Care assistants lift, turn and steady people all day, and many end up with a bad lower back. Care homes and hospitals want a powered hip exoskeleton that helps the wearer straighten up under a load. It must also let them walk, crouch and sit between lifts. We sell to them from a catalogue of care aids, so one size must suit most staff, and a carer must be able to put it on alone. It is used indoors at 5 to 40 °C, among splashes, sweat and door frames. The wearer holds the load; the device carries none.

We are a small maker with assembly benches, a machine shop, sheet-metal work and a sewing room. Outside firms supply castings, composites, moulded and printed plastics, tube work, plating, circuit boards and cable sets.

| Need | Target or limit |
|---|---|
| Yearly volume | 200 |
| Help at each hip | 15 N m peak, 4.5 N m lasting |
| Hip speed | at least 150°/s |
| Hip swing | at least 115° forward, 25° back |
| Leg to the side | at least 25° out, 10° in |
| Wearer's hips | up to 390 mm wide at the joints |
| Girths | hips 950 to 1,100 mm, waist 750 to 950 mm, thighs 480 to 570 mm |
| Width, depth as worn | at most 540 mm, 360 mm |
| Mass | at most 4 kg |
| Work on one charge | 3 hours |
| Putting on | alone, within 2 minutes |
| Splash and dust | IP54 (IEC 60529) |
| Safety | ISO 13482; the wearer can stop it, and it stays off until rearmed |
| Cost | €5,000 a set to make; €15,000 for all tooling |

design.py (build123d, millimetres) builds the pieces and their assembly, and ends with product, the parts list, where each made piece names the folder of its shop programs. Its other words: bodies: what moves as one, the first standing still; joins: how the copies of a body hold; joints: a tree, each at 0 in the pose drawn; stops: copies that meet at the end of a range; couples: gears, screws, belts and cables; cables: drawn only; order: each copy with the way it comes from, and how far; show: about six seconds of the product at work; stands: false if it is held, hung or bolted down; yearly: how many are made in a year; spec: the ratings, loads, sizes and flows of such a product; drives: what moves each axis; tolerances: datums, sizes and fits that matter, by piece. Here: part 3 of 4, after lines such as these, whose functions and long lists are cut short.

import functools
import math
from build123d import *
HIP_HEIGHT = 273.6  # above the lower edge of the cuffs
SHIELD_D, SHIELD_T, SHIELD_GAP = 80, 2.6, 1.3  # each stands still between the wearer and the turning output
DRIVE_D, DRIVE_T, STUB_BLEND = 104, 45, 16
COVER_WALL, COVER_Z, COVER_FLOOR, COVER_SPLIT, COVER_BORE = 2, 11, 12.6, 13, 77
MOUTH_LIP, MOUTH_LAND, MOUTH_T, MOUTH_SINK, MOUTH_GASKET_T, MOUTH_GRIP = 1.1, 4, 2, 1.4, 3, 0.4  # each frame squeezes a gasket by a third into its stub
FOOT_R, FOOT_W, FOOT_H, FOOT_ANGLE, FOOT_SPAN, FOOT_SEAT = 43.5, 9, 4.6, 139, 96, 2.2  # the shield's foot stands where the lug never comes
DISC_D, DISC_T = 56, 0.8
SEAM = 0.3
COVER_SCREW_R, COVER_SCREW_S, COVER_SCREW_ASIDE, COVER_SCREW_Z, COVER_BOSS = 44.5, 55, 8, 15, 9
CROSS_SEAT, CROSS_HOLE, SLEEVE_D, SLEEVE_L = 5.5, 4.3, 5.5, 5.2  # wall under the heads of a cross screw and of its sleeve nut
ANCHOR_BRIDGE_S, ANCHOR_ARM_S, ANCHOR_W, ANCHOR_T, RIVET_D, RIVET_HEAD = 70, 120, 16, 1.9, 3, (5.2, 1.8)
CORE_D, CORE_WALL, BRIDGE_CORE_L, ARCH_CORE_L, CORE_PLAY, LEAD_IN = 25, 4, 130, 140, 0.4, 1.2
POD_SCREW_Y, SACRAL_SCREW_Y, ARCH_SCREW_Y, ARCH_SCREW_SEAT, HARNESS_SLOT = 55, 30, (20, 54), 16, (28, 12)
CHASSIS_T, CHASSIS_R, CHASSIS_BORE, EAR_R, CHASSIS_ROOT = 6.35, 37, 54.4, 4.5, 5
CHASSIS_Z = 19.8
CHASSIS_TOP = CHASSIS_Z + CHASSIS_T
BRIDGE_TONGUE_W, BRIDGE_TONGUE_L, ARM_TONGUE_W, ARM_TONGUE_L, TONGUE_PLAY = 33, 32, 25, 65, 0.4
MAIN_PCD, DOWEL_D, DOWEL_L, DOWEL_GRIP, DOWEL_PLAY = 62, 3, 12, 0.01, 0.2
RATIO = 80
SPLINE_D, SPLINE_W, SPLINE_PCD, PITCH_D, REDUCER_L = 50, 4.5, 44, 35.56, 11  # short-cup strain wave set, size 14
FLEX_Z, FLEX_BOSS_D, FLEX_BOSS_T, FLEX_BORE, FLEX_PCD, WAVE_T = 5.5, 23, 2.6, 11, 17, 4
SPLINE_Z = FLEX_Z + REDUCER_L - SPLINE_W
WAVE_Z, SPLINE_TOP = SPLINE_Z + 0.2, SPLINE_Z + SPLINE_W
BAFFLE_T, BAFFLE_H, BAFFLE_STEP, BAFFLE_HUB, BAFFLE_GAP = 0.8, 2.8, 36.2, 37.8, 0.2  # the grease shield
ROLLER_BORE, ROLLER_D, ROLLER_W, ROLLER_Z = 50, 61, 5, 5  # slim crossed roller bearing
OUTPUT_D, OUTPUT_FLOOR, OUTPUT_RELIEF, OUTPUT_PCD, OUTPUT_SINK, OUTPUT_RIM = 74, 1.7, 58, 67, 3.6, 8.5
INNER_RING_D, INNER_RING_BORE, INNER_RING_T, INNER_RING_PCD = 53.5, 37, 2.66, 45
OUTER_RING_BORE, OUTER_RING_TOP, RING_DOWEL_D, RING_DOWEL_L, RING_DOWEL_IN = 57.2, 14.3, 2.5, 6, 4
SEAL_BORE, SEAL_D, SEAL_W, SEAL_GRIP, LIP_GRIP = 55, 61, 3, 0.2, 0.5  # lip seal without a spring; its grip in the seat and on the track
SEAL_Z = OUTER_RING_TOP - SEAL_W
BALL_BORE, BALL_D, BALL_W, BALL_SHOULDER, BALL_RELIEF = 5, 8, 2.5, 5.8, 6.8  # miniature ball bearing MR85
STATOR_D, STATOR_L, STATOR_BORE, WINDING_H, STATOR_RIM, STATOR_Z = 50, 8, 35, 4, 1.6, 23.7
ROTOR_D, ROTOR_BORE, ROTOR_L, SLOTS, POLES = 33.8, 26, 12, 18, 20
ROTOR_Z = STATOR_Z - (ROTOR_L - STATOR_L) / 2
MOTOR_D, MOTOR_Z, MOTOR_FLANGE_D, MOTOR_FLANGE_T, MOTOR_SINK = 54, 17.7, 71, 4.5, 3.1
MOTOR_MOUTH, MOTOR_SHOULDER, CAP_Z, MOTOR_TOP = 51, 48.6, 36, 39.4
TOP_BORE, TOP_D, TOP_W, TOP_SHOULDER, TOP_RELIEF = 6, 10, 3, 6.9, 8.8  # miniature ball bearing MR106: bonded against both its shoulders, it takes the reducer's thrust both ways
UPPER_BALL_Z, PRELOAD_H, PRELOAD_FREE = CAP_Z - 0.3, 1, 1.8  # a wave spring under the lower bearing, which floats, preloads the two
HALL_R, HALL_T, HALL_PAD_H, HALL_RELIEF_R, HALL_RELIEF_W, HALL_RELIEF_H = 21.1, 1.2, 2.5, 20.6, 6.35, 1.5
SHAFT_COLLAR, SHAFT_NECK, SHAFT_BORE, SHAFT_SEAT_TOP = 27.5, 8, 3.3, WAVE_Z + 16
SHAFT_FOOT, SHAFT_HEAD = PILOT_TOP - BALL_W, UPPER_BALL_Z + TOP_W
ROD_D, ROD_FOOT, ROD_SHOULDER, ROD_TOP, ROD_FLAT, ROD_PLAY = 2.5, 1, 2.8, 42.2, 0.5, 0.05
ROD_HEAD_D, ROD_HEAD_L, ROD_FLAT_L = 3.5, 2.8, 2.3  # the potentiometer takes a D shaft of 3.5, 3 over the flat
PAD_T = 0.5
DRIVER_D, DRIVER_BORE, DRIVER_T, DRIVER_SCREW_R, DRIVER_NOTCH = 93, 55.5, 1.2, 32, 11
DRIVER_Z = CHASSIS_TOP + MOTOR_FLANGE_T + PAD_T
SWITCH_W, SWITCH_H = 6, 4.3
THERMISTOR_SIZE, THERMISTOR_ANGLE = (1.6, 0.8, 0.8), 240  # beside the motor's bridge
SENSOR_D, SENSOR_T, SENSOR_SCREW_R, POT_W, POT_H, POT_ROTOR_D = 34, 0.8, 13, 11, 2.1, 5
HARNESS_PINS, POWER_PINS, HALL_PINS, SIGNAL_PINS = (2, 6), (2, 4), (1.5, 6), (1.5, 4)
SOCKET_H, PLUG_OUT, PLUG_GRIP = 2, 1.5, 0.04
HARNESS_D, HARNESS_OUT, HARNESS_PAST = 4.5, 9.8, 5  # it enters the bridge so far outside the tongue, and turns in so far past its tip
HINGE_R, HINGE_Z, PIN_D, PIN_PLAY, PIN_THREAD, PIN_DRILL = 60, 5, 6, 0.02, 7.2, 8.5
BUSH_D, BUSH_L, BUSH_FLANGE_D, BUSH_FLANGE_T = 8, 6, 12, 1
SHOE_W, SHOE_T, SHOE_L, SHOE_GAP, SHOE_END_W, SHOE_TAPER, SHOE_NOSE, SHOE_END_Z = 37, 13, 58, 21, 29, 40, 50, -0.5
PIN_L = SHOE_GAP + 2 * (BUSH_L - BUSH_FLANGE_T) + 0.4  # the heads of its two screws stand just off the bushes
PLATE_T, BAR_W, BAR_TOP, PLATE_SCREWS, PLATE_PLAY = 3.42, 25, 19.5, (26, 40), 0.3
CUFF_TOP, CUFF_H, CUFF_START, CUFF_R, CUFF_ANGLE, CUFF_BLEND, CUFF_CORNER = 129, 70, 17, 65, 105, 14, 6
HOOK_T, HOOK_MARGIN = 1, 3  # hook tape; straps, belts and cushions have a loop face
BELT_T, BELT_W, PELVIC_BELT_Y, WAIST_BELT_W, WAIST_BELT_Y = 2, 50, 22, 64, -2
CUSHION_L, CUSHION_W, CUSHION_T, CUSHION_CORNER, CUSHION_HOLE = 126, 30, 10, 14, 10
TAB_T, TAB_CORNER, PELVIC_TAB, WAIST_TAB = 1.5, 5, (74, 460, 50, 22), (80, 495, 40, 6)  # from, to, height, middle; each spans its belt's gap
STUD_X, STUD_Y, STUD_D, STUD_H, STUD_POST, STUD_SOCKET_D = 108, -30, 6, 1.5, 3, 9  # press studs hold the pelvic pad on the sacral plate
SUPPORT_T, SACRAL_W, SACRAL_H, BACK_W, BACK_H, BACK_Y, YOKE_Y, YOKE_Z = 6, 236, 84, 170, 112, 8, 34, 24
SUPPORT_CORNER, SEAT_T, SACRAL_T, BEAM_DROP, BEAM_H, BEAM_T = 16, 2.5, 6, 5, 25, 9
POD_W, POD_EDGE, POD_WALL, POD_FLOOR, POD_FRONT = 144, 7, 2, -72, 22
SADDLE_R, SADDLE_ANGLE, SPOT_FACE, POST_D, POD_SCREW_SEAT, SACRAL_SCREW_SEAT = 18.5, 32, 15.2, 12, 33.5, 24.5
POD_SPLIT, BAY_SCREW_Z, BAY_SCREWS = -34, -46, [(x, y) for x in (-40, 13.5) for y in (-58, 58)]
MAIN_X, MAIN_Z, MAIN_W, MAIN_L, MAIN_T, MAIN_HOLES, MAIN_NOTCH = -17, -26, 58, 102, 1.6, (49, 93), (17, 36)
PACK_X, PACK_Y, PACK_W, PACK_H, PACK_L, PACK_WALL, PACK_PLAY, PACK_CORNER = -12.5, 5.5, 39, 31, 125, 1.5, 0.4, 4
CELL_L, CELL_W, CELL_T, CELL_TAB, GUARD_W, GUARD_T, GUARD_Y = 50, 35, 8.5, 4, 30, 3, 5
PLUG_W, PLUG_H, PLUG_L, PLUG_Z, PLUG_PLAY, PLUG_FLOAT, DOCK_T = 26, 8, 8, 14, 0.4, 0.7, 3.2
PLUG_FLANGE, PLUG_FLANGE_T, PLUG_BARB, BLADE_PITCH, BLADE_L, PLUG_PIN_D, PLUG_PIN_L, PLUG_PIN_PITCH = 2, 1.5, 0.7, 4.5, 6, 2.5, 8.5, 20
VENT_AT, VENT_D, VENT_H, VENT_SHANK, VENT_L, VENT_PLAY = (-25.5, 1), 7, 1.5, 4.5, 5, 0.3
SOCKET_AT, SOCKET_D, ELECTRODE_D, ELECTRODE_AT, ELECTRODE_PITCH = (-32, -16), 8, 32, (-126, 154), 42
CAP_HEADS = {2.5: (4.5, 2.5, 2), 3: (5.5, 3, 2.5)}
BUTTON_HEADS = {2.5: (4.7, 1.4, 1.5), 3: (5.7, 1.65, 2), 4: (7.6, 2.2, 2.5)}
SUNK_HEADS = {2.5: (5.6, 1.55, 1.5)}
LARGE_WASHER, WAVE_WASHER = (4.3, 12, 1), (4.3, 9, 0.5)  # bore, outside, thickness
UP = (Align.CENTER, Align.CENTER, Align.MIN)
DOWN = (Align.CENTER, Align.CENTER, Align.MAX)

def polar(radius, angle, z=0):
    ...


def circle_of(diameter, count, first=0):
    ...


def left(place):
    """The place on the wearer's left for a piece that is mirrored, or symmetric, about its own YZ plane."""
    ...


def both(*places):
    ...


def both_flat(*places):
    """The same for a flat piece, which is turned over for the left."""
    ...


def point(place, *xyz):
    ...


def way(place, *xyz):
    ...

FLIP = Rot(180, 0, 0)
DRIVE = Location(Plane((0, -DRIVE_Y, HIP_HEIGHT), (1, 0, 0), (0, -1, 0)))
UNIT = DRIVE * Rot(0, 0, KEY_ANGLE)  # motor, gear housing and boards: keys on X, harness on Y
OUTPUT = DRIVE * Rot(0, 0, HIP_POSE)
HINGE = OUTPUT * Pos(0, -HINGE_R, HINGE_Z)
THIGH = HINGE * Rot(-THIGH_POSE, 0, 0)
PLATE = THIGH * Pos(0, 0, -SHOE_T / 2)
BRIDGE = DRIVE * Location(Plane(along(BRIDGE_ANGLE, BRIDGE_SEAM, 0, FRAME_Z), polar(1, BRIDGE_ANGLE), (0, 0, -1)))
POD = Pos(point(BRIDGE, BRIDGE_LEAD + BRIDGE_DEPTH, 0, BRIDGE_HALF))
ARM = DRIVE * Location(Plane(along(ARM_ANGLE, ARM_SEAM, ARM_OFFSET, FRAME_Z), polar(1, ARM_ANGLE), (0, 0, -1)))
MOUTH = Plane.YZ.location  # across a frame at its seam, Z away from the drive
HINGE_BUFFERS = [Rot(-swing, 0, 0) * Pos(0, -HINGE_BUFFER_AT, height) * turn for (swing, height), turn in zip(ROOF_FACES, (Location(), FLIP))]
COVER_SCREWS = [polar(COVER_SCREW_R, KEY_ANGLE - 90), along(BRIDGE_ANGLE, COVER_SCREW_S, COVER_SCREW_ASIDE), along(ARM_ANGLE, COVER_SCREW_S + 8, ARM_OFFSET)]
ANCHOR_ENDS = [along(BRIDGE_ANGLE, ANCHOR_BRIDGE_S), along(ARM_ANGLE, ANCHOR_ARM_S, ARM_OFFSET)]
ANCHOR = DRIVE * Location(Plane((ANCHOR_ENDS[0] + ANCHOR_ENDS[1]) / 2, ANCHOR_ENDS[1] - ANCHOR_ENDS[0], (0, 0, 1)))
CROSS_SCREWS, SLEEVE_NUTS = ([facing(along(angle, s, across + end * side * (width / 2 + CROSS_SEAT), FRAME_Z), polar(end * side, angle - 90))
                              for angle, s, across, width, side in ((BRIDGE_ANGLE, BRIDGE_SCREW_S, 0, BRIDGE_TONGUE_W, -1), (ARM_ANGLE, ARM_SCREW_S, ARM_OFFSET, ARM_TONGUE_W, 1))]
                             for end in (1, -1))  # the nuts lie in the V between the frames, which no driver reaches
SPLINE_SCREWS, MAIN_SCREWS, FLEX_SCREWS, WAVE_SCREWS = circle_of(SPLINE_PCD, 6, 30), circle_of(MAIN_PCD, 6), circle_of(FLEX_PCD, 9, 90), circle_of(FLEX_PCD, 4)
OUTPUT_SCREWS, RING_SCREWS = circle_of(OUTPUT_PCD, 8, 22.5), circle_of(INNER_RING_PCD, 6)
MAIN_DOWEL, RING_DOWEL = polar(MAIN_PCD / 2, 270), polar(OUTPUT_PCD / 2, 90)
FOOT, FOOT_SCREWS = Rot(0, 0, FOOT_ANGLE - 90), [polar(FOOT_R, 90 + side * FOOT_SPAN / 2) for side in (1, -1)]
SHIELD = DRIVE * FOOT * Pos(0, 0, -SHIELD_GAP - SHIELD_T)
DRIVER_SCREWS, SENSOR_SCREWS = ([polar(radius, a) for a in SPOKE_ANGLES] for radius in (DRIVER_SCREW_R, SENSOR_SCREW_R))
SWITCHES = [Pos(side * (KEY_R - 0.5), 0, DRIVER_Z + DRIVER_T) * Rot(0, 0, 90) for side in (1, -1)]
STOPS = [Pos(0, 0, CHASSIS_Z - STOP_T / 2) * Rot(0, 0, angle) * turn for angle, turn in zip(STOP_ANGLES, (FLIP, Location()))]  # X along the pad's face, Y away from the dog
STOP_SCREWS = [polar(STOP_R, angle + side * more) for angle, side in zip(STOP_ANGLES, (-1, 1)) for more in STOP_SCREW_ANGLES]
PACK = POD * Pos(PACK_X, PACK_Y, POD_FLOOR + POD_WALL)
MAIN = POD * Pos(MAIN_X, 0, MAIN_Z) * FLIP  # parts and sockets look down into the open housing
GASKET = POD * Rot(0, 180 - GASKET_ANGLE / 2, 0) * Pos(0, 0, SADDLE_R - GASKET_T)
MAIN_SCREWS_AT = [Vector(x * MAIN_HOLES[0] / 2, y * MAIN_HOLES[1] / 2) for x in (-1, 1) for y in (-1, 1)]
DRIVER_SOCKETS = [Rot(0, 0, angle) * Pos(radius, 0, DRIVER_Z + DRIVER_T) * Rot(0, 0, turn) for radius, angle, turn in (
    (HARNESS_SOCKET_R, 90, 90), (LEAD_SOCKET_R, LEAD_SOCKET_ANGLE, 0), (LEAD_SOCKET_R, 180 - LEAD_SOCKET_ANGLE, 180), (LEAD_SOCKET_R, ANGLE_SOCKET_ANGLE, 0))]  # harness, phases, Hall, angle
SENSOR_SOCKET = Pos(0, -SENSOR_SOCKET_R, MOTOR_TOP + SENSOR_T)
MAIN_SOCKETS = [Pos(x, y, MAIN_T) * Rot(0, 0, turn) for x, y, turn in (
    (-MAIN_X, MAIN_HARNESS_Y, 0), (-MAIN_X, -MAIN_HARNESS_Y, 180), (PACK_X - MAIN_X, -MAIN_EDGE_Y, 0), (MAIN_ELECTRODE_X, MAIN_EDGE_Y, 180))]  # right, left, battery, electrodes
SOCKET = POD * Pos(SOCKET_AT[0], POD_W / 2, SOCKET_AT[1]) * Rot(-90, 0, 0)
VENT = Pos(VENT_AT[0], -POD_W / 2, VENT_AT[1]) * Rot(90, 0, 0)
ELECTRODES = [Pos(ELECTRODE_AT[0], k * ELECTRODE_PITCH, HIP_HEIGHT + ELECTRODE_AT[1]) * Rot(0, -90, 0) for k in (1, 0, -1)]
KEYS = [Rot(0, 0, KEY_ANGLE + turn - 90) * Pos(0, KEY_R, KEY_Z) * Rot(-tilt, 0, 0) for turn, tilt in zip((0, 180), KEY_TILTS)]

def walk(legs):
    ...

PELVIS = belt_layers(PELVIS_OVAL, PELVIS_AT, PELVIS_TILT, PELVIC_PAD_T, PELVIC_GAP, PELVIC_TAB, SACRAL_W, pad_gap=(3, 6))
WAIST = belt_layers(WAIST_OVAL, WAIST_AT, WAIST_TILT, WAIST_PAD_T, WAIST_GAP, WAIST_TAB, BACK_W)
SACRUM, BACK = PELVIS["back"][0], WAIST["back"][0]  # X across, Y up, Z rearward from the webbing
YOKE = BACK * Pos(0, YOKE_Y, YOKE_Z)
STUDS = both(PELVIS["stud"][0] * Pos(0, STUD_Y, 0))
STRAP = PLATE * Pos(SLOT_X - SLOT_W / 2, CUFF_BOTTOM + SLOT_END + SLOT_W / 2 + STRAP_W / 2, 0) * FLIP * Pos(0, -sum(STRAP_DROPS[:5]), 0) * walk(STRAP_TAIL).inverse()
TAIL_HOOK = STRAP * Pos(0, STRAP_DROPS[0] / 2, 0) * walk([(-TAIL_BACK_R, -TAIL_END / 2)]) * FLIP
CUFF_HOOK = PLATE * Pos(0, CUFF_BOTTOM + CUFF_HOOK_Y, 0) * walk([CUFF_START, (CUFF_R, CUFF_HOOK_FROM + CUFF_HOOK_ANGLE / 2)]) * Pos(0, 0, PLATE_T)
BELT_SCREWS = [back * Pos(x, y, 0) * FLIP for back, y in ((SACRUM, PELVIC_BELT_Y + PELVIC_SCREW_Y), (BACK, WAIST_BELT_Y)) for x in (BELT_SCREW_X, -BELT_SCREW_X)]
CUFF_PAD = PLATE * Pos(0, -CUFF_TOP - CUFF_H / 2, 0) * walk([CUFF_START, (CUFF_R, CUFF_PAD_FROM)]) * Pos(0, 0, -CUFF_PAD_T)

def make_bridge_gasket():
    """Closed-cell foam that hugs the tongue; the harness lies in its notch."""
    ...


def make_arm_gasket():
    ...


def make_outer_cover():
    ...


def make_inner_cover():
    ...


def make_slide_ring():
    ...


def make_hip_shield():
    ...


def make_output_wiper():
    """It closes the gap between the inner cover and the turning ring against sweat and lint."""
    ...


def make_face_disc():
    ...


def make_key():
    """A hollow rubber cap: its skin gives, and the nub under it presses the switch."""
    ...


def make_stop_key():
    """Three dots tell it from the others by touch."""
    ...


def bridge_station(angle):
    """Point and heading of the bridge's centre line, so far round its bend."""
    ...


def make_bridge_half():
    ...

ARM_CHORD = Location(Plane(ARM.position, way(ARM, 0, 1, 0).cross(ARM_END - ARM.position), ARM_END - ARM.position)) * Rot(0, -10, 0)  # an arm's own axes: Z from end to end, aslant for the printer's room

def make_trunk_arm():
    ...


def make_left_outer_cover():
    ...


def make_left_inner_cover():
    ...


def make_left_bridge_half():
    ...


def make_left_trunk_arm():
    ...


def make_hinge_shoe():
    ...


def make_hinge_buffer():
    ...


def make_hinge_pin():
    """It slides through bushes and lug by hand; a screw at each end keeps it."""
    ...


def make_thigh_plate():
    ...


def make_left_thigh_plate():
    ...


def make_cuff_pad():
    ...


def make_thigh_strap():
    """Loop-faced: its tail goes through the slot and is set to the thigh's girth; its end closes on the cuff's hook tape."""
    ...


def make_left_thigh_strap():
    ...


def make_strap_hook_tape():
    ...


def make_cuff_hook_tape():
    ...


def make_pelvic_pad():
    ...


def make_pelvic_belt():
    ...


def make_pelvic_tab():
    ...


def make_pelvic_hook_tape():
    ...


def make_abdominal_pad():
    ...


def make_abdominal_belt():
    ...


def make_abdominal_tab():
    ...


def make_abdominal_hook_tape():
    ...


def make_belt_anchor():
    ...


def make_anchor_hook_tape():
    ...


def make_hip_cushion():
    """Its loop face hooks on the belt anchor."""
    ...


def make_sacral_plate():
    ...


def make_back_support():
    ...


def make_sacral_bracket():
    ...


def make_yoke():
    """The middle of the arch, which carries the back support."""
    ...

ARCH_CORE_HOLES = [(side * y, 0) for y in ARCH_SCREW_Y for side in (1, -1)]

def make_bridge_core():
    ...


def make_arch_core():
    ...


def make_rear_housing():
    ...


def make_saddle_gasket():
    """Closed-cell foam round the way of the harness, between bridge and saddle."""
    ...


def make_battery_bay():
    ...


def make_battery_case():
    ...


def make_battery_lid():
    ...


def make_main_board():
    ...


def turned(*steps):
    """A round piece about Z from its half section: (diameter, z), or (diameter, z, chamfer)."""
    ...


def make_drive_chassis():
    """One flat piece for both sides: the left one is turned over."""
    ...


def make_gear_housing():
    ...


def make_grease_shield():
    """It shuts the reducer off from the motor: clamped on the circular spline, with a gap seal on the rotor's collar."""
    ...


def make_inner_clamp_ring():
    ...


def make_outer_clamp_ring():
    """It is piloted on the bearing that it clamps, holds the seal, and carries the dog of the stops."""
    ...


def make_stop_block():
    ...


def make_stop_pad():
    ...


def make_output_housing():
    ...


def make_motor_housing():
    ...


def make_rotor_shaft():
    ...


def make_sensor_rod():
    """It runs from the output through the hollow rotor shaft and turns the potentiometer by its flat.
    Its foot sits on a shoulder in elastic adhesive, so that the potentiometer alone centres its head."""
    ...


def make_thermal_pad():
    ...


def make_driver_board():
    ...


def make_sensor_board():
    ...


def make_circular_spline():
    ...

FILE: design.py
def make_flexspline():
    cup = PITCH_D - 0.3
    with BuildPart() as spline:
        add(turned((FLEX_BORE, 0), (FLEX_BOSS_D, 0), (FLEX_BOSS_D, 0.3), (cup - 2.4, 0.3), (cup - 0.4, 1.3), (cup - 0.4, REDUCER_L - SPLINE_W - 0.5), (cup, REDUCER_L - SPLINE_W), (cup, REDUCER_L),
                   (cup - 1.3, REDUCER_L), (cup - 1.3, 1.5), (cup - 2.8, 0.7), (FLEX_BOSS_D, 0.7), (FLEX_BOSS_D, FLEX_BOSS_T), (FLEX_BORE, FLEX_BOSS_T)))
        with Locations(FLEX_SCREWS):
            Hole(1.7, 10)
    return spline.part


def make_wave_generator():
    track, ball = 0.42 * PITCH_D, 2
    with BuildPart() as plug:
        add(turned((FLEX_BORE, 0), (PITCH_D - 1.8, 0), (PITCH_D - 1.8, WAVE_T), (2 * track + 1.6, WAVE_T), (2 * track + 1.6, WAVE_T / 2), (2 * track - 1.6, WAVE_T / 2), (2 * track - 1.6, WAVE_T), (FLEX_BORE, WAVE_T, 0.3)))
        with Locations([p + Vector(0, 0, WAVE_T / 2 + 0.3) for p in circle_of(2 * track, 23)]):
            Sphere(ball / 2)
        with Locations(WAVE_SCREWS):
            Hole(1.5, 10)
    return plug.part


def bearing_ring(bore, outside, width, outer):  # the rolling row is drawn as a ridge on the inner ring
    pitch, gap, ridge, edge = (bore + outside) / 2, 0.08 * (outside - bore), 0.2 * width, 0.06 * width
    if outer:
        return turned((pitch + gap, 0), (outside, 0, edge), (outside, width, edge), (pitch + gap, width), (pitch + gap, width / 2 + ridge), (pitch + gap + 1.5 * ridge, width / 2), (pitch + gap, width / 2 - ridge))
    return turned((bore, 0, edge), (pitch - gap, 0), (pitch - gap, width / 2 - ridge), (pitch + gap - 0.1, width / 2 - ridge), (pitch + gap + 1.5 * ridge - 0.1, width / 2),
                  (pitch + gap - 0.1, width / 2 + ridge), (pitch - gap, width / 2 + ridge), (pitch - gap, width), (bore, width, edge))


def make_output_bearing_outer_ring():
    return bearing_ring(ROLLER_BORE, ROLLER_D, ROLLER_W, True)


def make_output_bearing_inner_ring():
    return bearing_ring(ROLLER_BORE, ROLLER_D, ROLLER_W, False)


def make_rotor_bearing_outer_ring():
    return bearing_ring(BALL_BORE, BALL_D, BALL_W, True)


def make_rotor_bearing_inner_ring():
    return bearing_ring(BALL_BORE, BALL_D, BALL_W, False)


def make_top_bearing_outer_ring():
    return bearing_ring(TOP_BORE, TOP_D, TOP_W, True)


def make_top_bearing_inner_ring():
    return bearing_ring(TOP_BORE, TOP_D, TOP_W, False)


def make_output_seal():
    """Its lip looks toward the grease."""
    return turned((SEAL_D - 1.8, 0), (SEAL_D + SEAL_GRIP, 0, 0.3), (SEAL_D + SEAL_GRIP, SEAL_W), (SEAL_BORE + 1, SEAL_W), (SEAL_BORE - LIP_GRIP, 0.6), (SEAL_BORE + 0.9, 0.4), (SEAL_BORE + 2, SEAL_W - 0.9), (SEAL_D - 1.8, SEAL_W - 0.9))


def make_motor_stator():
    with BuildPart() as stack:
        Cylinder(STATOR_D / 2, STATOR_L, align=UP)
        Hole(STATOR_BORE / 2)
        with PolarLocations(STATOR_BORE / 2, SLOTS):
            Box(2.4, 1.2, STATOR_L, align=UP, mode=Mode.SUBTRACT)
    return stack.part


def make_motor_windings():
    outer, inner = STATOR_D - 2 * STATOR_RIM, STATOR_BORE + 2.6
    with BuildPart() as windings:
        for foot, end in ((0, -WINDING_H), (STATOR_L, STATOR_L + WINDING_H)):
            add(turned((inner, foot), (outer, foot), (outer, end, 1.2), (inner, end, 1.2)))
            with Locations((0, 0, end)):
                with PolarLocations((outer + inner) / 4, SLOTS):
                    Box(8, 0.8, 1.5 * WINDING_H, mode=Mode.SUBTRACT)  # between the coils
    return windings.part


def make_motor_hall_board():
    top = STATOR_L + WINDING_H
    with BuildPart() as board:
        with BuildSketch(Plane.XY.offset(top)):
            Circle(HALL_R + 2)
            Circle(STATOR_BORE / 2 + 0.4, mode=Mode.SUBTRACT)
            split(bisect_by=Plane.YZ, keep=Keep.BOTTOM)
        extrude(amount=HALL_T)
        with Locations([Rot(0, 0, 180 + k * 240 / POLES) * Pos(STATOR_BORE / 2 + 0.65, 0, STATOR_L + 0.2) for k in (-1, 0, 1)]):
            Box(1, 2.8, WINDING_H + 0.8, align=UP)  # the three sensors
        with Locations((-HALL_R, 0, top)), GridLocations(0, 1.4, 1, 5):
            Box(1.2, 1.2, HALL_PAD_H, align=UP)  # pads of their leads
    return board.part


def make_motor_rotor():
    with BuildPart() as rotor:
        Cylinder(ROTOR_D / 2, ROTOR_L, align=UP)
        Hole(ROTOR_BORE / 2)
        with PolarLocations(ROTOR_D / 2, POLES):
            Box(4.3, 0.5, ROTOR_L, align=UP, mode=Mode.SUBTRACT)  # between the magnets
    return rotor.part


def make_potentiometer_body():
    """Its terminals and the gap of its track lie toward -Y. The wiper goes with the rod's flat, which stays within 97 degrees of +Y on either hip; the track reaches 166."""
    with BuildPart() as body:
        with BuildSketch():
            RectangleRounded(POT_W, POT_W + 1, 2)
        extrude(amount=POT_H)
        Hole(POT_ROTOR_D / 2 + 0.05)
    return body.part


def make_potentiometer_rotor():
    with BuildPart() as rotor:
        with BuildSketch(Plane.XY.offset(0.1)):
            Circle(ROD_HEAD_D / 2 + 0.02)
            split(bisect_by=Plane.XZ.offset(ROD_FLAT - ROD_HEAD_D / 2 - 0.02))
        Cylinder(POT_ROTOR_D / 2, POT_H - 0.1, align=UP)
        extrude(amount=POT_H, both=True, mode=Mode.SUBTRACT)
    return rotor.part


def make_driver_thermistor():
    with BuildPart() as thermistor:
        Box(*THERMISTOR_SIZE, align=UP)
    return thermistor.part


def make_key_switch():
    with BuildPart() as switch:
        Box(SWITCH_W, SWITCH_W, SWITCH_H - 0.8, align=UP)
        Cylinder(1.75, SWITCH_H, align=UP)
        with GridLocations(0, 4.5, 1, 2):
            Box(SWITCH_W + 3, 0.7, 0.3, align=UP)
    return switch.part


def socket_mouth(pitch):
    return -(1.5 * pitch + 1.15)


def plug_nose(pitch, poles, grip=0):
    """What goes into the socket; the notch keys it."""
    with BuildPart() as nose:
        with Locations((0, socket_mouth(pitch), SOCKET_H / 2)):
            Box(pitch * poles + 2 + grip, 2.4 * pitch, SOCKET_H - 0.6, align=(Align.CENTER, Align.MIN, Align.CENTER))
        with Locations((pitch * poles / 2 + 1, 0, SOCKET_H)):
            Box(1.4, 10 * pitch, 1.6, mode=Mode.SUBTRACT)
    return nose.part


@functools.cache
def make_board_socket(pitch, poles):
    with BuildPart() as socket:
        with Locations((0, socket_mouth(pitch), 0)):
            Box(pitch * poles + 4, 2.8 * pitch + 1, SOCKET_H, align=(Align.CENTER, Align.MIN, Align.MIN))
            with GridLocations(pitch, 0, poles, 1):  # solder tails
                Box(0.3 * pitch, 3 * pitch + 1.7, 0.2, align=(Align.CENTER, Align.MIN, Align.MIN))
        add(plug_nose(pitch, poles), mode=Mode.SUBTRACT)
    return socket.part


@functools.cache
def make_lead_plug(pitch, poles):
    with BuildPart() as plug:
        add(plug_nose(pitch, poles, PLUG_GRIP))
        with Locations((0, socket_mouth(pitch), SOCKET_H / 2)):
            Box(pitch * poles + 3, PLUG_OUT, SOCKET_H - 0.2, align=(Align.CENTER, Align.MAX, Align.CENTER))
    return plug.part

def make_hinge_bush():
    return turned((PIN_D + 0.04, BUSH_FLANGE_T - BUSH_L), (BUSH_D, BUSH_FLANGE_T - BUSH_L, 0.4), (BUSH_D, 0), (BUSH_FLANGE_D, 0), (BUSH_FLANGE_D, BUSH_FLANGE_T), (PIN_D + 0.04, BUSH_FLANGE_T, 0.3))


def make_dowel(d, length):
    return turned((0, 0), (d, 0, 0.1 * d), (d, length, 0.1 * d), (0, length))


def make_anchor_rivet():
    head, high = RIVET_HEAD
    with BuildPart() as rivet:
        with BuildSketch(Plane.XZ):
            with BuildLine():
                Polyline((head / 2, -ANCHOR_T - HOOK_T), (RIVET_D / 2, -ANCHOR_T - HOOK_T), (RIVET_D / 2, 0), (head / 2, 0))
                TangentArc((0, high), (head / 2, 0), tangent=(1, 0))
                TangentArc((0, -ANCHOR_T - HOOK_T - high), (head / 2, -ANCHOR_T - HOOK_T), tangent=(1, 0))
                Line((0, high), (0, -ANCHOR_T - HOOK_T - high))
            make_face()
        revolve(axis=Axis.Z)
    return rivet.part


def make_sleeve_nut():
    with BuildPart() as nut:
        add(make_button_screw(4, SLEEVE_L))
        Cylinder(SLEEVE_D / 2, SLEEVE_L, align=DOWN)
        Hole(2)
    return nut.part


def with_socket(blank, top, key, depth):
    with BuildPart() as screw:
        add(blank)
        with BuildSketch(Plane.XY.offset(top)):
            RegularPolygon(key / 2, 6, major_radius=False)
        extrude(amount=-depth, mode=Mode.SUBTRACT)
    return screw.part


@functools.cache
def make_cap_screw(d, length):
    head, high, key = CAP_HEADS[d]
    return with_socket(turned((0, -length), (d, -length, 0.12 * d), (d, 0), (head, 0), (head, high, 0.1 * d), (0, high)), high, key, 0.55 * high)


@functools.cache
def make_button_screw(d, length):
    head, high, key = BUTTON_HEADS[d]
    with BuildPart() as blank:
        with BuildSketch(Plane.XZ):
            with BuildLine():
                Polyline((0.6 * key, high), (0, high), (0, -length), (0.38 * d, -length), (d / 2, 0.12 * d - length), (d / 2, 0), (head / 2, 0), (head / 2, 0.15 * high))
                RadiusArc((head / 2, 0.15 * high), (0.6 * key, high), -0.75 * head)
            make_face()
        revolve(axis=Axis.Z)
    return with_socket(blank.part, high, key, 0.6 * high)


@functools.cache
def make_sunk_screw(d, length):
    head, high, key = SUNK_HEADS[d]
    return with_socket(turned((0, -length), (d, -length, 0.1 * d), (d, -high), (head, 0), (0, 0)), 0, key, 0.7 * high)


@functools.cache
def make_insert(d, length):
    return turned((d, -length), (d + 1, -length), (d + 1, 0), (d, 0))


def make_washer(bore, outside, thickness):
    return turned((bore, 0), (outside, 0), (outside, thickness), (bore, thickness))


def make_battery_cell():
    with BuildPart() as cell:
        Box(CELL_W, CELL_L, CELL_T, align=UP)
        fillet(cell.edges().filter_by(Axis.Y), 0.3 * CELL_T)
        with Locations([(x, -CELL_L / 2, CELL_T / 2) for x in (-8, 8)]):
            Box(5, 2 * CELL_TAB, 0.6)  # tabs: 10 long, soldered with the cells fanned out, then folded
    return cell.part


def make_battery_protection_board():
    with BuildPart() as board:
        Box(GUARD_W, GUARD_T, 3 * CELL_T, align=UP)
    return board.part


def blades(play=0):
    """Two for plus, two for minus."""
    with BuildPart() as row:
        with GridLocations(BLADE_PITCH, 0, 4, 1):
            Box(0.8 + play, BLADE_L + play, 4 + play, align=(Align.CENTER, Align.MIN, Align.CENTER))
    return row.part


PLUG_PINS = [Pos(side * PLUG_PIN_PITCH / 2, 0, 0) * Rot(-90, 0, 0) for side in (1, -1)]


def make_battery_plug():
    """Two tapered pins draw it into line before the blades meet; two ears keep it in its wall."""
    barb = PLUG_W / 2 + PLUG_FLOAT + PLUG_BARB, -DOCK_T - 0.4
    with BuildPart() as plug:
        Box(PLUG_W, PLUG_L, PLUG_H, align=(Align.CENTER, Align.MAX, Align.CENTER))
        with Locations([(side * PLUG_W / 2, -PLUG_L + 0.8, 0) for side in (1, -1)]):
            Box(2, PLUG_L, PLUG_H / 2 + 1, align=(Align.CENTER, Align.MIN, Align.CENTER), mode=Mode.SUBTRACT)
        with BuildSketch():
            Polygon((PLUG_W / 2 - 0.6, -PLUG_L), (PLUG_W / 2, -PLUG_L), barb, (barb[0] - 0.6, barb[1]), align=None)
            mirror(about=Plane.YZ)
        extrude(amount=PLUG_H / 4, both=True)
        Box(PLUG_W + 2 * PLUG_FLANGE, PLUG_FLANGE_T, PLUG_H + 2 * PLUG_FLANGE, align=(Align.CENTER, Align.MAX, Align.CENTER))
        add(blades())
        with Locations(PLUG_PINS):
            add(turned((0, 0), (PLUG_PIN_D, 0), (PLUG_PIN_D, BLADE_L + 0.5), (0.8, PLUG_PIN_L), (0, PLUG_PIN_L)))
    return plug.part


def make_battery_socket():
    with BuildPart() as socket:
        with Locations((0, PACK_WALL, 0)):
            Box(PLUG_W, PLUG_L, PLUG_H, align=(Align.CENTER, Align.MIN, Align.CENTER))
        add(blades(0.2), mode=Mode.SUBTRACT)
        with Locations([pin * Pos(0, 0, PACK_WALL) * FLIP for pin in PLUG_PINS]):
            CounterSinkHole(PLUG_PIN_D / 2 + 0.05, PLUG_PIN_D / 2 + 0.6, PLUG_PIN_L - PACK_WALL + 0.3, 90)
    return socket.part


def make_vent_plug():
    """Its membrane, under the head, lets the housing breathe at the top."""
    return turned((VENT_SHANK - 2, -VENT_L), (VENT_SHANK, -VENT_L, 0.4), (VENT_SHANK, 0), (VENT_D, 0), (VENT_D, VENT_H, 0.5), (VENT_SHANK - 2, VENT_H), (VENT_SHANK - 2, VENT_H / 2), (0, VENT_H / 2), (0, 0), (VENT_SHANK - 2, 0))


def make_stud_cap():
    post = SACRAL_T + BELT_T - 0.3
    return turned((0, -post), (STUD_POST, -post, 0.3), (STUD_POST, 0), (STUD_D, 0), (STUD_D, STUD_H, 1), (0, STUD_H))


def make_stud_socket():
    return turned((STUD_POST - 0.04, 0), (STUD_SOCKET_D, 0), (STUD_SOCKET_D, BELT_T - 0.1, 0.6), (STUD_POST - 0.04, BELT_T - 0.1, 0.3))


def make_electrode_socket():
    return turned((0, -9), (SOCKET_D, -9), (SOCKET_D, 0), (11, 0), (11, 2, 0.5), (6, 2), (6, -5), (0, -5))


def make_socket_nut():
    with BuildPart() as nut:
        with BuildSketch():
            RegularPolygon(6.5, 6, major_radius=False)
            Circle(SOCKET_D / 2, mode=Mode.SUBTRACT)
        extrude(amount=4)
    return nut.part


def make_electrode_plug():
    return turned((0, -6.5), (6, -6.5, 0.4), (6, 0), (9, 0), (9, 12), (5, 20), (0, 20))


def make_electrode():
    """Gel pad with a 4 mm medical snap, under the clip of its lead."""
    return turned((0, 0), (ELECTRODE_D, 0), (ELECTRODE_D, 1), (4, 1), (4, 2), (12, 2), (12, 7, 1.5), (0, 7))


if __name__ == "__main__":
    at = lambda place, spots, z, turn=Location(): [place * Pos(p.X, p.Y, z) * turn for p in spots]
    units, outputs = both(UNIT), both(OUTPUT)
    on = lambda places, z: [p * Pos(0, 0, z) for p in places]
    round_on = lambda places, spots, z, turn=Location(): [q for p in places for q in at(p, spots, z, turn)]
    chassis = Pos(0, 0, CHASSIS_Z + CHASSIS_T / 2)
    cells = [PACK * Pos(0, GUARD_Y, PACK_WALL + k * CELL_T) * Rot(0, 0, turn) * Pos(0, GUARD_T / 2 + CELL_TAB + CELL_L / 2, 0) for turn in (0, 180) for k in range(3)]
    harness, phases, hall, angle = ([p * socket for p in units] for socket in DRIVER_SOCKETS)
    harness += [MAIN * socket for socket in MAIN_SOCKETS[:2]]
    power, signal = [*phases, MAIN * MAIN_SOCKETS[2]], [*angle, *(p * SENSOR_SOCKET for p in units), MAIN * MAIN_SOCKETS[3]]
    bay_screws = [Vector(x, y) for x, y in BAY_SCREWS]
    both_gaskets = lambda frame: both(frame * Pos(SEAM - MOUTH_GASKET_T, 0, 0) * MOUTH)
    assembly = Compound(children=[
        DRIVE * make_outer_cover(),  # Right outer cover-1
        left(DRIVE) * make_left_outer_cover(),  # Left outer cover-1
        DRIVE * make_inner_cover(),  # Right inner cover-1
        left(DRIVE) * make_left_inner_cover(),  # Left inner cover-1
        *[p * make_face_disc() for p in on(both(DRIVE), DRIVE_T - DISC_T)],  # Face disc
        *[p * make_key() for p in (DRIVE * KEYS[0], *both(DRIVE * KEYS[1]))],  # Key
        left(DRIVE * KEYS[0]) * make_stop_key(),  # Stop key-1
        *[p * make_output_wiper() for p in on(units, COVER_FLOOR)],  # Output wiper
        *[p * make_hip_shield() for p in both(SHIELD)],  # Hip shield
        *[p * make_slide_ring() for p in on(both(SHIELD), SHIELD_T)],  # Slide ring
        *[p * make_insert(3, 4) for p in both(*at(SHIELD, FOOT_SCREWS, FOOT_H, FLIP))],  # Shield insert
        *[p * make_button_screw(3, 6) for p in both(*at(SHIELD, FOOT_SCREWS, FOOT_SEAT, FLIP))],  # Shield screw
        *[p * make_drive_chassis() for p in both_flat(DRIVE * chassis)],  # Drive chassis
        *[p * make_dowel(DOWEL_D, DOWEL_L) for p in round_on(units, [MAIN_DOWEL], CHASSIS_Z + (CHASSIS_T - DOWEL_L) / 2)],  # Chassis dowel
        *[p * make_gear_housing() for p in units],  # Gear housing
        *[p * make_output_seal() for p in on(outputs, SEAL_Z)],  # Output seal
        *[p * make_inner_clamp_ring() for p in on(units, ROLLER_Z - INNER_RING_T)],  # Inner clamp ring
        *[p * make_output_bearing_inner_ring() for p in on(units, ROLLER_Z)],  # Output bearing inner ring
        *[p * make_output_bearing_outer_ring() for p in on(outputs, ROLLER_Z)],  # Output bearing outer ring
        *[p * make_outer_clamp_ring() for p in outputs],  # Outer clamp ring
        *[p * make_dowel(RING_DOWEL_D, RING_DOWEL_L) for p in round_on(outputs, [RING_DOWEL], OUTPUT_RIM - RING_DOWEL_IN)],  # Ring dowel
        *[p * make_output_housing() for p in outputs],  # Output housing
        *[p * make_circular_spline() for p in on(units, SPLINE_Z)],  # Circular spline
        *[p * make_flexspline() for p in on(outputs, FLEX_Z)],  # Flexspline
        *[p * make_wave_generator() for p in on(units, WAVE_Z)],  # Wave generator
        *[p * make_rotor_shaft() for p in units],  # Rotor shaft
        *[p * make_grease_shield() for p in on(units, SPLINE_TOP)],  # Grease shield
        *[p * make_rotor_bearing_inner_ring() for p in on(units, SHAFT_FOOT)],  # Rotor bearing inner ring
        *[p * make_rotor_bearing_outer_ring() for p in on(units, SHAFT_FOOT)],  # Rotor bearing outer ring
        *[p * make_top_bearing_inner_ring() for p in on(units, UPPER_BALL_Z)],  # Top bearing inner ring
        *[p * make_top_bearing_outer_ring() for p in on(units, UPPER_BALL_Z)],  # Top bearing outer ring
        *[p * make_washer(BALL_RELIEF, BALL_D - 0.1, PRELOAD_H) for p in on(units, SHAFT_FOOT - PRELOAD_H)],  # Rotor wave washer
        *[p * make_motor_rotor() for p in on(units, ROTOR_Z)],  # Motor rotor
        *[p * make_motor_stator() for p in on(units, STATOR_Z)],  # Motor stator
        *[p * make_motor_windings() for p in on(units, STATOR_Z)],  # Motor windings
        *[p * make_motor_hall_board() for p in on(units, STATOR_Z)],  # Motor Hall board
        *[p * make_motor_housing() for p in units],  # Motor housing
        *[p * make_thermal_pad() for p in on(units, DRIVER_Z - PAD_T)],  # Thermal pad
        *[p * make_driver_board() for p in on(units, DRIVER_Z)],  # Driver board
        *[p * make_driver_thermistor() for p in round_on(units, [polar(DRIVER_SCREW_R, THERMISTOR_ANGLE)], DRIVER_Z + DRIVER_T)],  # Driver thermistor
        *[p * SWITCHES[0] * make_key_switch() for p in units],  # Key switch
        *[p * SWITCHES[1] * make_key_switch() for p in units],  # Break switch
        *[p * make_sensor_board() for p in on(units, MOTOR_TOP)],  # Sensor board
        *[p * make_potentiometer_body() for p in on(units, MOTOR_TOP + SENSOR_T)],  # Potentiometer body
        *[p * make_potentiometer_rotor() for p in on(outputs, MOTOR_TOP + SENSOR_T + 0.1)],  # Potentiometer rotor
        *[p * make_sensor_rod() for p in outputs],  # Sensor rod
        *[p * make_stop_block() for p in both_flat(*(DRIVE * stop for stop in STOPS))],  # Stop block
        *[p * make_button_screw(4, 12) for p in both(*at(DRIVE, STOP_SCREWS, CHASSIS_TOP))],  # Stop screw
        *[p * make_stop_pad() for p in both_flat(*(DRIVE * stop for stop in STOPS))],  # Stop pad
        *[p * make_sunk_screw(2.5, 8) for p in round_on(units, RING_SCREWS, ROLLER_Z - INNER_RING_T, FLIP)],  # Clamp ring screw
        *[p * make_button_screw(3, 12) for p in round_on(units, SPLINE_SCREWS, SPLINE_TOP + BAFFLE_T)],  # Spline screw
        *[p * make_cap_screw(2.5, 10) for p in round_on(outputs, OUTPUT_SCREWS, OUTPUT_SINK, FLIP)],  # Output screw
        *[p * make_cap_screw(3, 8) for p in round_on(outputs, FLEX_SCREWS, FLEX_Z + FLEX_BOSS_T)],  # Flexspline screw
        *[p * make_cap_screw(3, 16) for p in round_on(units, WAVE_SCREWS, SHAFT_SEAT_TOP)],  # Rotor screw
        *[p * make_cap_screw(3, 12) for p in round_on(units, MAIN_SCREWS, CHASSIS_TOP + MOTOR_FLANGE_T - MOTOR_SINK)],  # Motor screw
        *[p * make_button_screw(2.5, 5) for p in round_on(units, DRIVER_SCREWS, DRIVER_Z + DRIVER_T)],  # Driver board screw
        *[p * make_button_screw(2.5, 4) for p in round_on(units, SENSOR_SCREWS, MOTOR_TOP + SENSOR_T)],  # Sensor board screw
        *[p * make_insert(3, 4) for p in both(*at(DRIVE, COVER_SCREWS, CHASSIS_TOP, FLIP))],  # Cover insert
        *[p * make_button_screw(3, 16) for p in both(*at(DRIVE, COVER_SCREWS, COVER_SCREW_Z, FLIP))],  # Cover screw
        *[p * make_bridge_gasket() for p in both_gaskets(BRIDGE)],  # Bridge gasket
        *[p * make_arm_gasket() for p in both_gaskets(ARM)],  # Arm gasket
        BRIDGE * make_bridge_half(),  # Right bridge half-1
        left(BRIDGE) * make_left_bridge_half(),  # Left bridge half-1
        POD * Rot(0, 0, 90) * make_bridge_core(),  # Bridge core-1
        ARM_CHORD * make_trunk_arm(),  # Right trunk arm-1
        left(ARM_CHORD) * make_left_trunk_arm(),  # Left trunk arm-1
        YOKE * make_arch_core(),  # Arch core-1
        BACK * make_yoke(),  # Yoke-1
        WAIST["support"][0] * Pos(0, BACK_Y, 0) * make_back_support(),  # Back support-1
        SACRUM * make_sacral_bracket(),  # Sacral bracket-1
        PELVIS["support"][0] * make_sacral_plate(),  # Sacral plate-1
        *[p * make_stud_cap() for p in on(STUDS, SACRAL_T)],  # Stud cap
        *[p * make_stud_socket() for p in on(STUDS, -BELT_T)],  # Stud socket
        *[p * make_button_screw(4, 45) for p in both(DRIVE * CROSS_SCREWS[0])],  # Bridge cross screw
        *[p * make_button_screw(4, 35) for p in both(DRIVE * CROSS_SCREWS[1])],  # Arm cross screw
        *[p * make_sleeve_nut() for p in both(*(DRIVE * nut for nut in SLEEVE_NUTS))],  # Sleeve nut
        *[YOKE * Pos(x, 0, ARCH_SCREW_SEAT) * make_washer(*WAVE_WASHER) for x, _ in ARCH_CORE_HOLES],  # Arch wave washer
        *[YOKE * Pos(x, 0, ARCH_SCREW_SEAT + WAVE_WASHER[2]) * make_button_screw(4, 8) for x, _ in ARCH_CORE_HOLES],  # Arch screw
        *[p * make_button_screw(4, 16) for p in both(POD * Pos(SACRAL_SCREW_SEAT, -SACRAL_SCREW_Y, 0) * Rot(0, 90, 0))],  # Sacral screw
        *[p * make_belt_anchor() for p in both(ANCHOR)],  # Belt anchor
        *[p * make_button_screw(4, 25) for p in both(*at(DRIVE, ANCHOR_ENDS, 0, FLIP))],  # Anchor screw
        *[p * make_anchor_hook_tape() for p in on(both(ANCHOR), -HOOK_T)],  # Anchor hook tape
        *[p * make_anchor_rivet() for p in on(both(ANCHOR), ANCHOR_T)],  # Anchor rivet
        *[p * make_hip_cushion() for p in on(both(ANCHOR), -HOOK_T - CUSHION_T)],  # Hip cushion
        POD * make_rear_housing(),  # Rear housing-1
        POD * VENT * make_vent_plug(),  # Vent plug-1
        GASKET * make_saddle_gasket(),  # Saddle gasket-1
        *[p * make_button_screw(4, 25) for p in both(POD * Pos(-POD_SCREW_SEAT, -POD_SCREW_Y, 0) * Rot(0, -90, 0))],  # Housing screw
        *[p * make_insert(3, 4) for p in at(POD, bay_screws, POD_SPLIT, FLIP) + at(MAIN, MAIN_SCREWS_AT, 0)],  # Housing insert
        MAIN * make_main_board(),  # Main board-1
        *[p * make_button_screw(3, 6) for p in at(MAIN, MAIN_SCREWS_AT, MAIN_T)],  # Main board screw
        *[p * make_board_socket(*HARNESS_PINS) for p in harness],  # Harness socket
        *[p * make_lead_plug(*HARNESS_PINS) for p in harness],  # Harness plug
        *[p * make_board_socket(*POWER_PINS) for p in power],  # Power socket
        *[p * make_lead_plug(*POWER_PINS) for p in power],  # Power plug
        *[p * make_board_socket(*HALL_PINS) for p in hall],  # Hall lead socket
        *[p * make_lead_plug(*HALL_PINS) for p in hall],  # Hall lead plug
        *[p * make_board_socket(*SIGNAL_PINS) for p in signal],  # Signal socket
        *[p * make_lead_plug(*SIGNAL_PINS) for p in signal],  # Signal plug
        POD * make_battery_bay(),  # Battery bay-1
        *[p * make_button_screw(3, 16) for p in at(POD, bay_screws, BAY_SCREW_Z, FLIP)],  # Bay screw
        PACK * Pos(0, -PACK_L / 2, PLUG_Z) * make_battery_plug(),  # Battery plug-1
        PACK * make_battery_case(),  # Battery case-1
        PACK * make_battery_lid(),  # Battery lid-1
        PACK * Pos(0, -PACK_L / 2, PLUG_Z) * make_battery_socket(),  # Battery socket-1
        PACK * Pos(0, GUARD_Y, PACK_WALL) * make_battery_protection_board(),  # Battery protection board-1
        *[p * make_battery_cell() for p in cells],  # Battery cell
        SOCKET * make_electrode_socket(),  # Electrode socket-1
        SOCKET * Pos(0, 0, -POD_WALL - 4) * make_socket_nut(),  # Socket nut-1
        SOCKET * Pos(0, 0, 2) * make_electrode_plug(),  # Electrode plug-1
        *[p * make_electrode() for p in ELECTRODES],  # Electrode
        *[p * Rot(0, 90, 0) * make_hinge_pin() for p in both(HINGE)],  # Hinge pin
        *[p * Rot(0, 90 * side, 0) * Pos(0, 0, PIN_L / 2) * make_button_screw(4, 6) for p in both(HINGE) for side in (1, -1)],  # Pin screw
        *[p * Rot(0, 90 * side, 0) * Pos(0, 0, -SHOE_GAP / 2) * make_hinge_bush() for p in both(THIGH) for side in (1, -1)],  # Hinge bush
        *[p * make_hinge_buffer() for p in both(*(HINGE * buffer for buffer in HINGE_BUFFERS))],  # Hinge buffer
        *[p * make_hinge_shoe() for p in both(THIGH)],  # Hinge shoe
        PLATE * make_thigh_plate(),  # Right thigh plate-1
        left(PLATE) * make_left_thigh_plate(),  # Left thigh plate-1
        *[p * Pos(0, -y, 0) * FLIP * make_button_screw(4, 8) for p in both(PLATE) for y in PLATE_SCREWS],  # Plate screw
        STRAP * make_thigh_strap(),  # Right thigh strap-1
        left(STRAP) * make_left_thigh_strap(),  # Left thigh strap-1
        *[p * make_strap_hook_tape() for p in both(TAIL_HOOK)],  # Strap hook tape
        *[p * make_cuff_hook_tape() for p in both(CUFF_HOOK)],  # Cuff hook tape
        *[p * make_cuff_pad() for p in (CUFF_PAD, left(CUFF_PAD) * Rot(0, 0, 180))],  # Cuff pad
        PELVIS["pad"][0] * make_pelvic_pad(),  # Pelvic pad-1
        PELVIS["belt"][0] * Pos(0, PELVIC_BELT_Y, 0) * make_pelvic_belt(),  # Pelvic belt-1
        PELVIS["tab"][0] * Pos(0, PELVIC_TAB[3], 0) * make_pelvic_tab(),  # Pelvic tab-1
        PELVIS["hook"][0] * Pos(0, PELVIC_TAB[3], 0) * make_pelvic_hook_tape(),  # Pelvic hook tape-1
        WAIST["pad"][0] * make_abdominal_pad(),  # Abdominal pad-1
        WAIST["belt"][0] * Pos(0, WAIST_BELT_Y, 0) * make_abdominal_belt(),  # Abdominal belt-1
        WAIST["tab"][0] * Pos(0, WAIST_TAB[3], 0) * make_abdominal_tab(),  # Abdominal tab-1
        WAIST["hook"][0] * Pos(0, WAIST_TAB[3], 0) * make_abdominal_hook_tape(),  # Abdominal hook tape-1
        *[p * make_insert(4, 6) for p in on(BELT_SCREWS[:2], -SACRAL_T) + on(BELT_SCREWS[2:], -SUPPORT_T)],  # Belt insert
        *[p * make_washer(*LARGE_WASHER) for p in on(BELT_SCREWS, BELT_T)],  # Belt washer
        *[p * make_button_screw(4, 16) for p in on(BELT_SCREWS, BELT_T + LARGE_WASHER[2])],  # Belt screw
    ])


# ================================================================ Product

def made(material, finish, *names, **more):
    return {name: {"folder": name.lower().replace(" ", "_"), "material": material, "finish": finish, **more} for name in names}


def bought(unit, material, finish, grams, **more):
    return {"bought": unit, "material": material, "finish": finish, "grams": grams, **more}


def copies(name, count, side=0):
    """The copies of one side, of which each has count."""
    return [f"{name}-{side * count + k + 1}" for k in range(count)]


def put(names, direction, travel=60):
    return {"put": [names] if isinstance(names, str) else names, "from": xyz(direction), "travel": travel}


def group(name, first, *steps):
    return {"group": name, "steps": [{"put": [first]}, *steps]}


def xyz(vector):
    return [round(v, 4) for v in Vector(vector)]


def seats(face, rounds, faces):
    """Limits of a round piece. face: where it seats, as (diameter, z). rounds: its fits as (diameter, z, size, run-out), of which the first is the register.
    faces: (diameter, z, plus or minus), measured from its seat."""
    return {"general": "ISO 2768-mK", "datums": [[d / 2, 0, z] for d, z, *_ in (face, *rounds[:1])],
            "features": [*({"at": [d / 2, 0, z], "size": size, "ra": 0.8, **({"position": run_out} if run_out else {})} for d, z, size, run_out in rounds),
                         *({"at": [d / 2, 0, z], "place": band} for d, z, band in faces)]}


def through(place, *route):
    """Points and headings of a cable, given in the axes of place."""
    return [(point(place, *spot), way(place, *heading).normalized()) for spot, heading in route]


def leaving(socket, pins, height=SOCKET_H / 2):
    return through(socket, ((0, socket_mouth(pins[0]) - PLUG_OUT, height), (0, -1, 0)))


def backward(route):
    return [(spot, -heading) for spot, heading in route[::-1]]


def cable(d, finish, route, side=1):
    """All cables stay on the trunk; side -1 mirrors the route to the left."""
    return {"d": d, "finish": finish, "through": [["trunk", *(xyz((v.X, side * v.Y, v.Z)) for v in row)] for row in route]}


def wires(d, colours, pitch, route, across):
    """Single wires side by side; across gives the way along their row, from the heading."""
    return [cable(d, f"{colour} plastic", [(spot + across(heading) * pitch * (k - (len(colours) - 1) / 2), heading) for spot, heading in route]) for k, colour in enumerate(colours)]

MOTOR = "frameless torque motor 50 x 8, bore 26, 0.25 N m, Hall sensors, leads bent over"  # they are laced along the end winding and drawn as cables
REDUCER = f"strain wave reducer, short cup component set 14, {RATIO} to 1"
ROLLER_BEARING = "crossed roller bearing 50 x 61 x 5, 4.5 kN"
BALL_BEARING = "ball bearing MR85 ZZ, 5 x 8 x 2.5"
TOP_BEARING = "ball bearing MR106 ZZ, 6 x 10 x 3"
POTENTIOMETER = "rotary position potentiometer 10k, hollow rotor for a D shaft of 3.5, 11 x 12 x 2.1, track of 333 degrees, at its middle when the flat looks away from the three terminals"
RATED_TORQUE, PEAK_TORQUE = 5.4, 15  # N m at each hip
CUFF_DROP, SIDE_PUSH = HINGE_R + CUFF_TOP + CUFF_H / 2, 100  # N sideways on a cuff, with its hinge on a stop
CUFF_PUSH = round(1000 * PEAK_TORQUE / CUFF_DROP)
BACK_PULL = round(2 * CUFF_PUSH * (CUFF_DROP + SACRUM.position.Z - HIP_HEIGHT) / (BACK.position.Z - SACRUM.position.Z))  # it balances the cuffs about the sacral plate
CUFF_FRONT = PLATE * Pos(0, -CUFF_TOP - CUFF_H / 2, 0) * walk([CUFF_START, (CUFF_R, 90)])
CUFF_SIDE = PLATE * Pos(BAR_W / 2, -CUFF_TOP - CUFF_H / 2, 0)
SIDES = ("right", "left")
HARNESS = [*leaving(UNIT * DRIVER_SOCKETS[0], HARNESS_PINS), *through(BRIDGE, ((BRIDGE_TONGUE_L + HARNESS_PAST, 0, -HARNESS_OUT), (1, 0, 0.2))),
           *through(BRIDGE, *(bridge_station(angle) for angle in (30, 45, 58, 70))),
           *through(POD, ((0, -BRIDGE_CORE_L / 2, 0), (0, 1, 0)), ((0, -19.5, 0), (0, 1, 0)), ((0, -4.6, -14.5), (0, 0, -1))), *backward(leaving(MAIN * MAIN_SOCKETS[0], HARNESS_PINS, HARNESS_D / 2 + 0.1))]
X, Y, Z = Vector(1, 0, 0), Vector(0, 1, 0), Vector(0, 0, 1)
CELL_WIRES_Z = PACK_WALL + 3 * CELL_T + 0.9
BATTERY_LEAD = [*through(PACK, ((0, -PACK_L / 2 - PLUG_L, PLUG_Z), -Y)),  # long enough to be plugged while the bay hangs beside the housing
                *through(POD, *(((PACK_X, y, z), heading) for y, z, heading in ((-69.1, -50.5, Z), (-68.4, -43, Y + 5 * Z), (-60, -35.7, Y), (60, -35.7, Y), (64.8, -30.9, Z), (60, -26.1, -Y)))),
                *backward(leaving(MAIN * MAIN_SOCKETS[2], POWER_PINS))]
ELECTRODE_LEAD = [*through(SOCKET, ((0, 0, -9), -Z)), *through(POD, ((-30, -55, -19), -Y), ((-30, -59.8, -23.8), -Z)), *backward(leaving(MAIN * MAIN_SOCKETS[3], SIGNAL_PINS))]
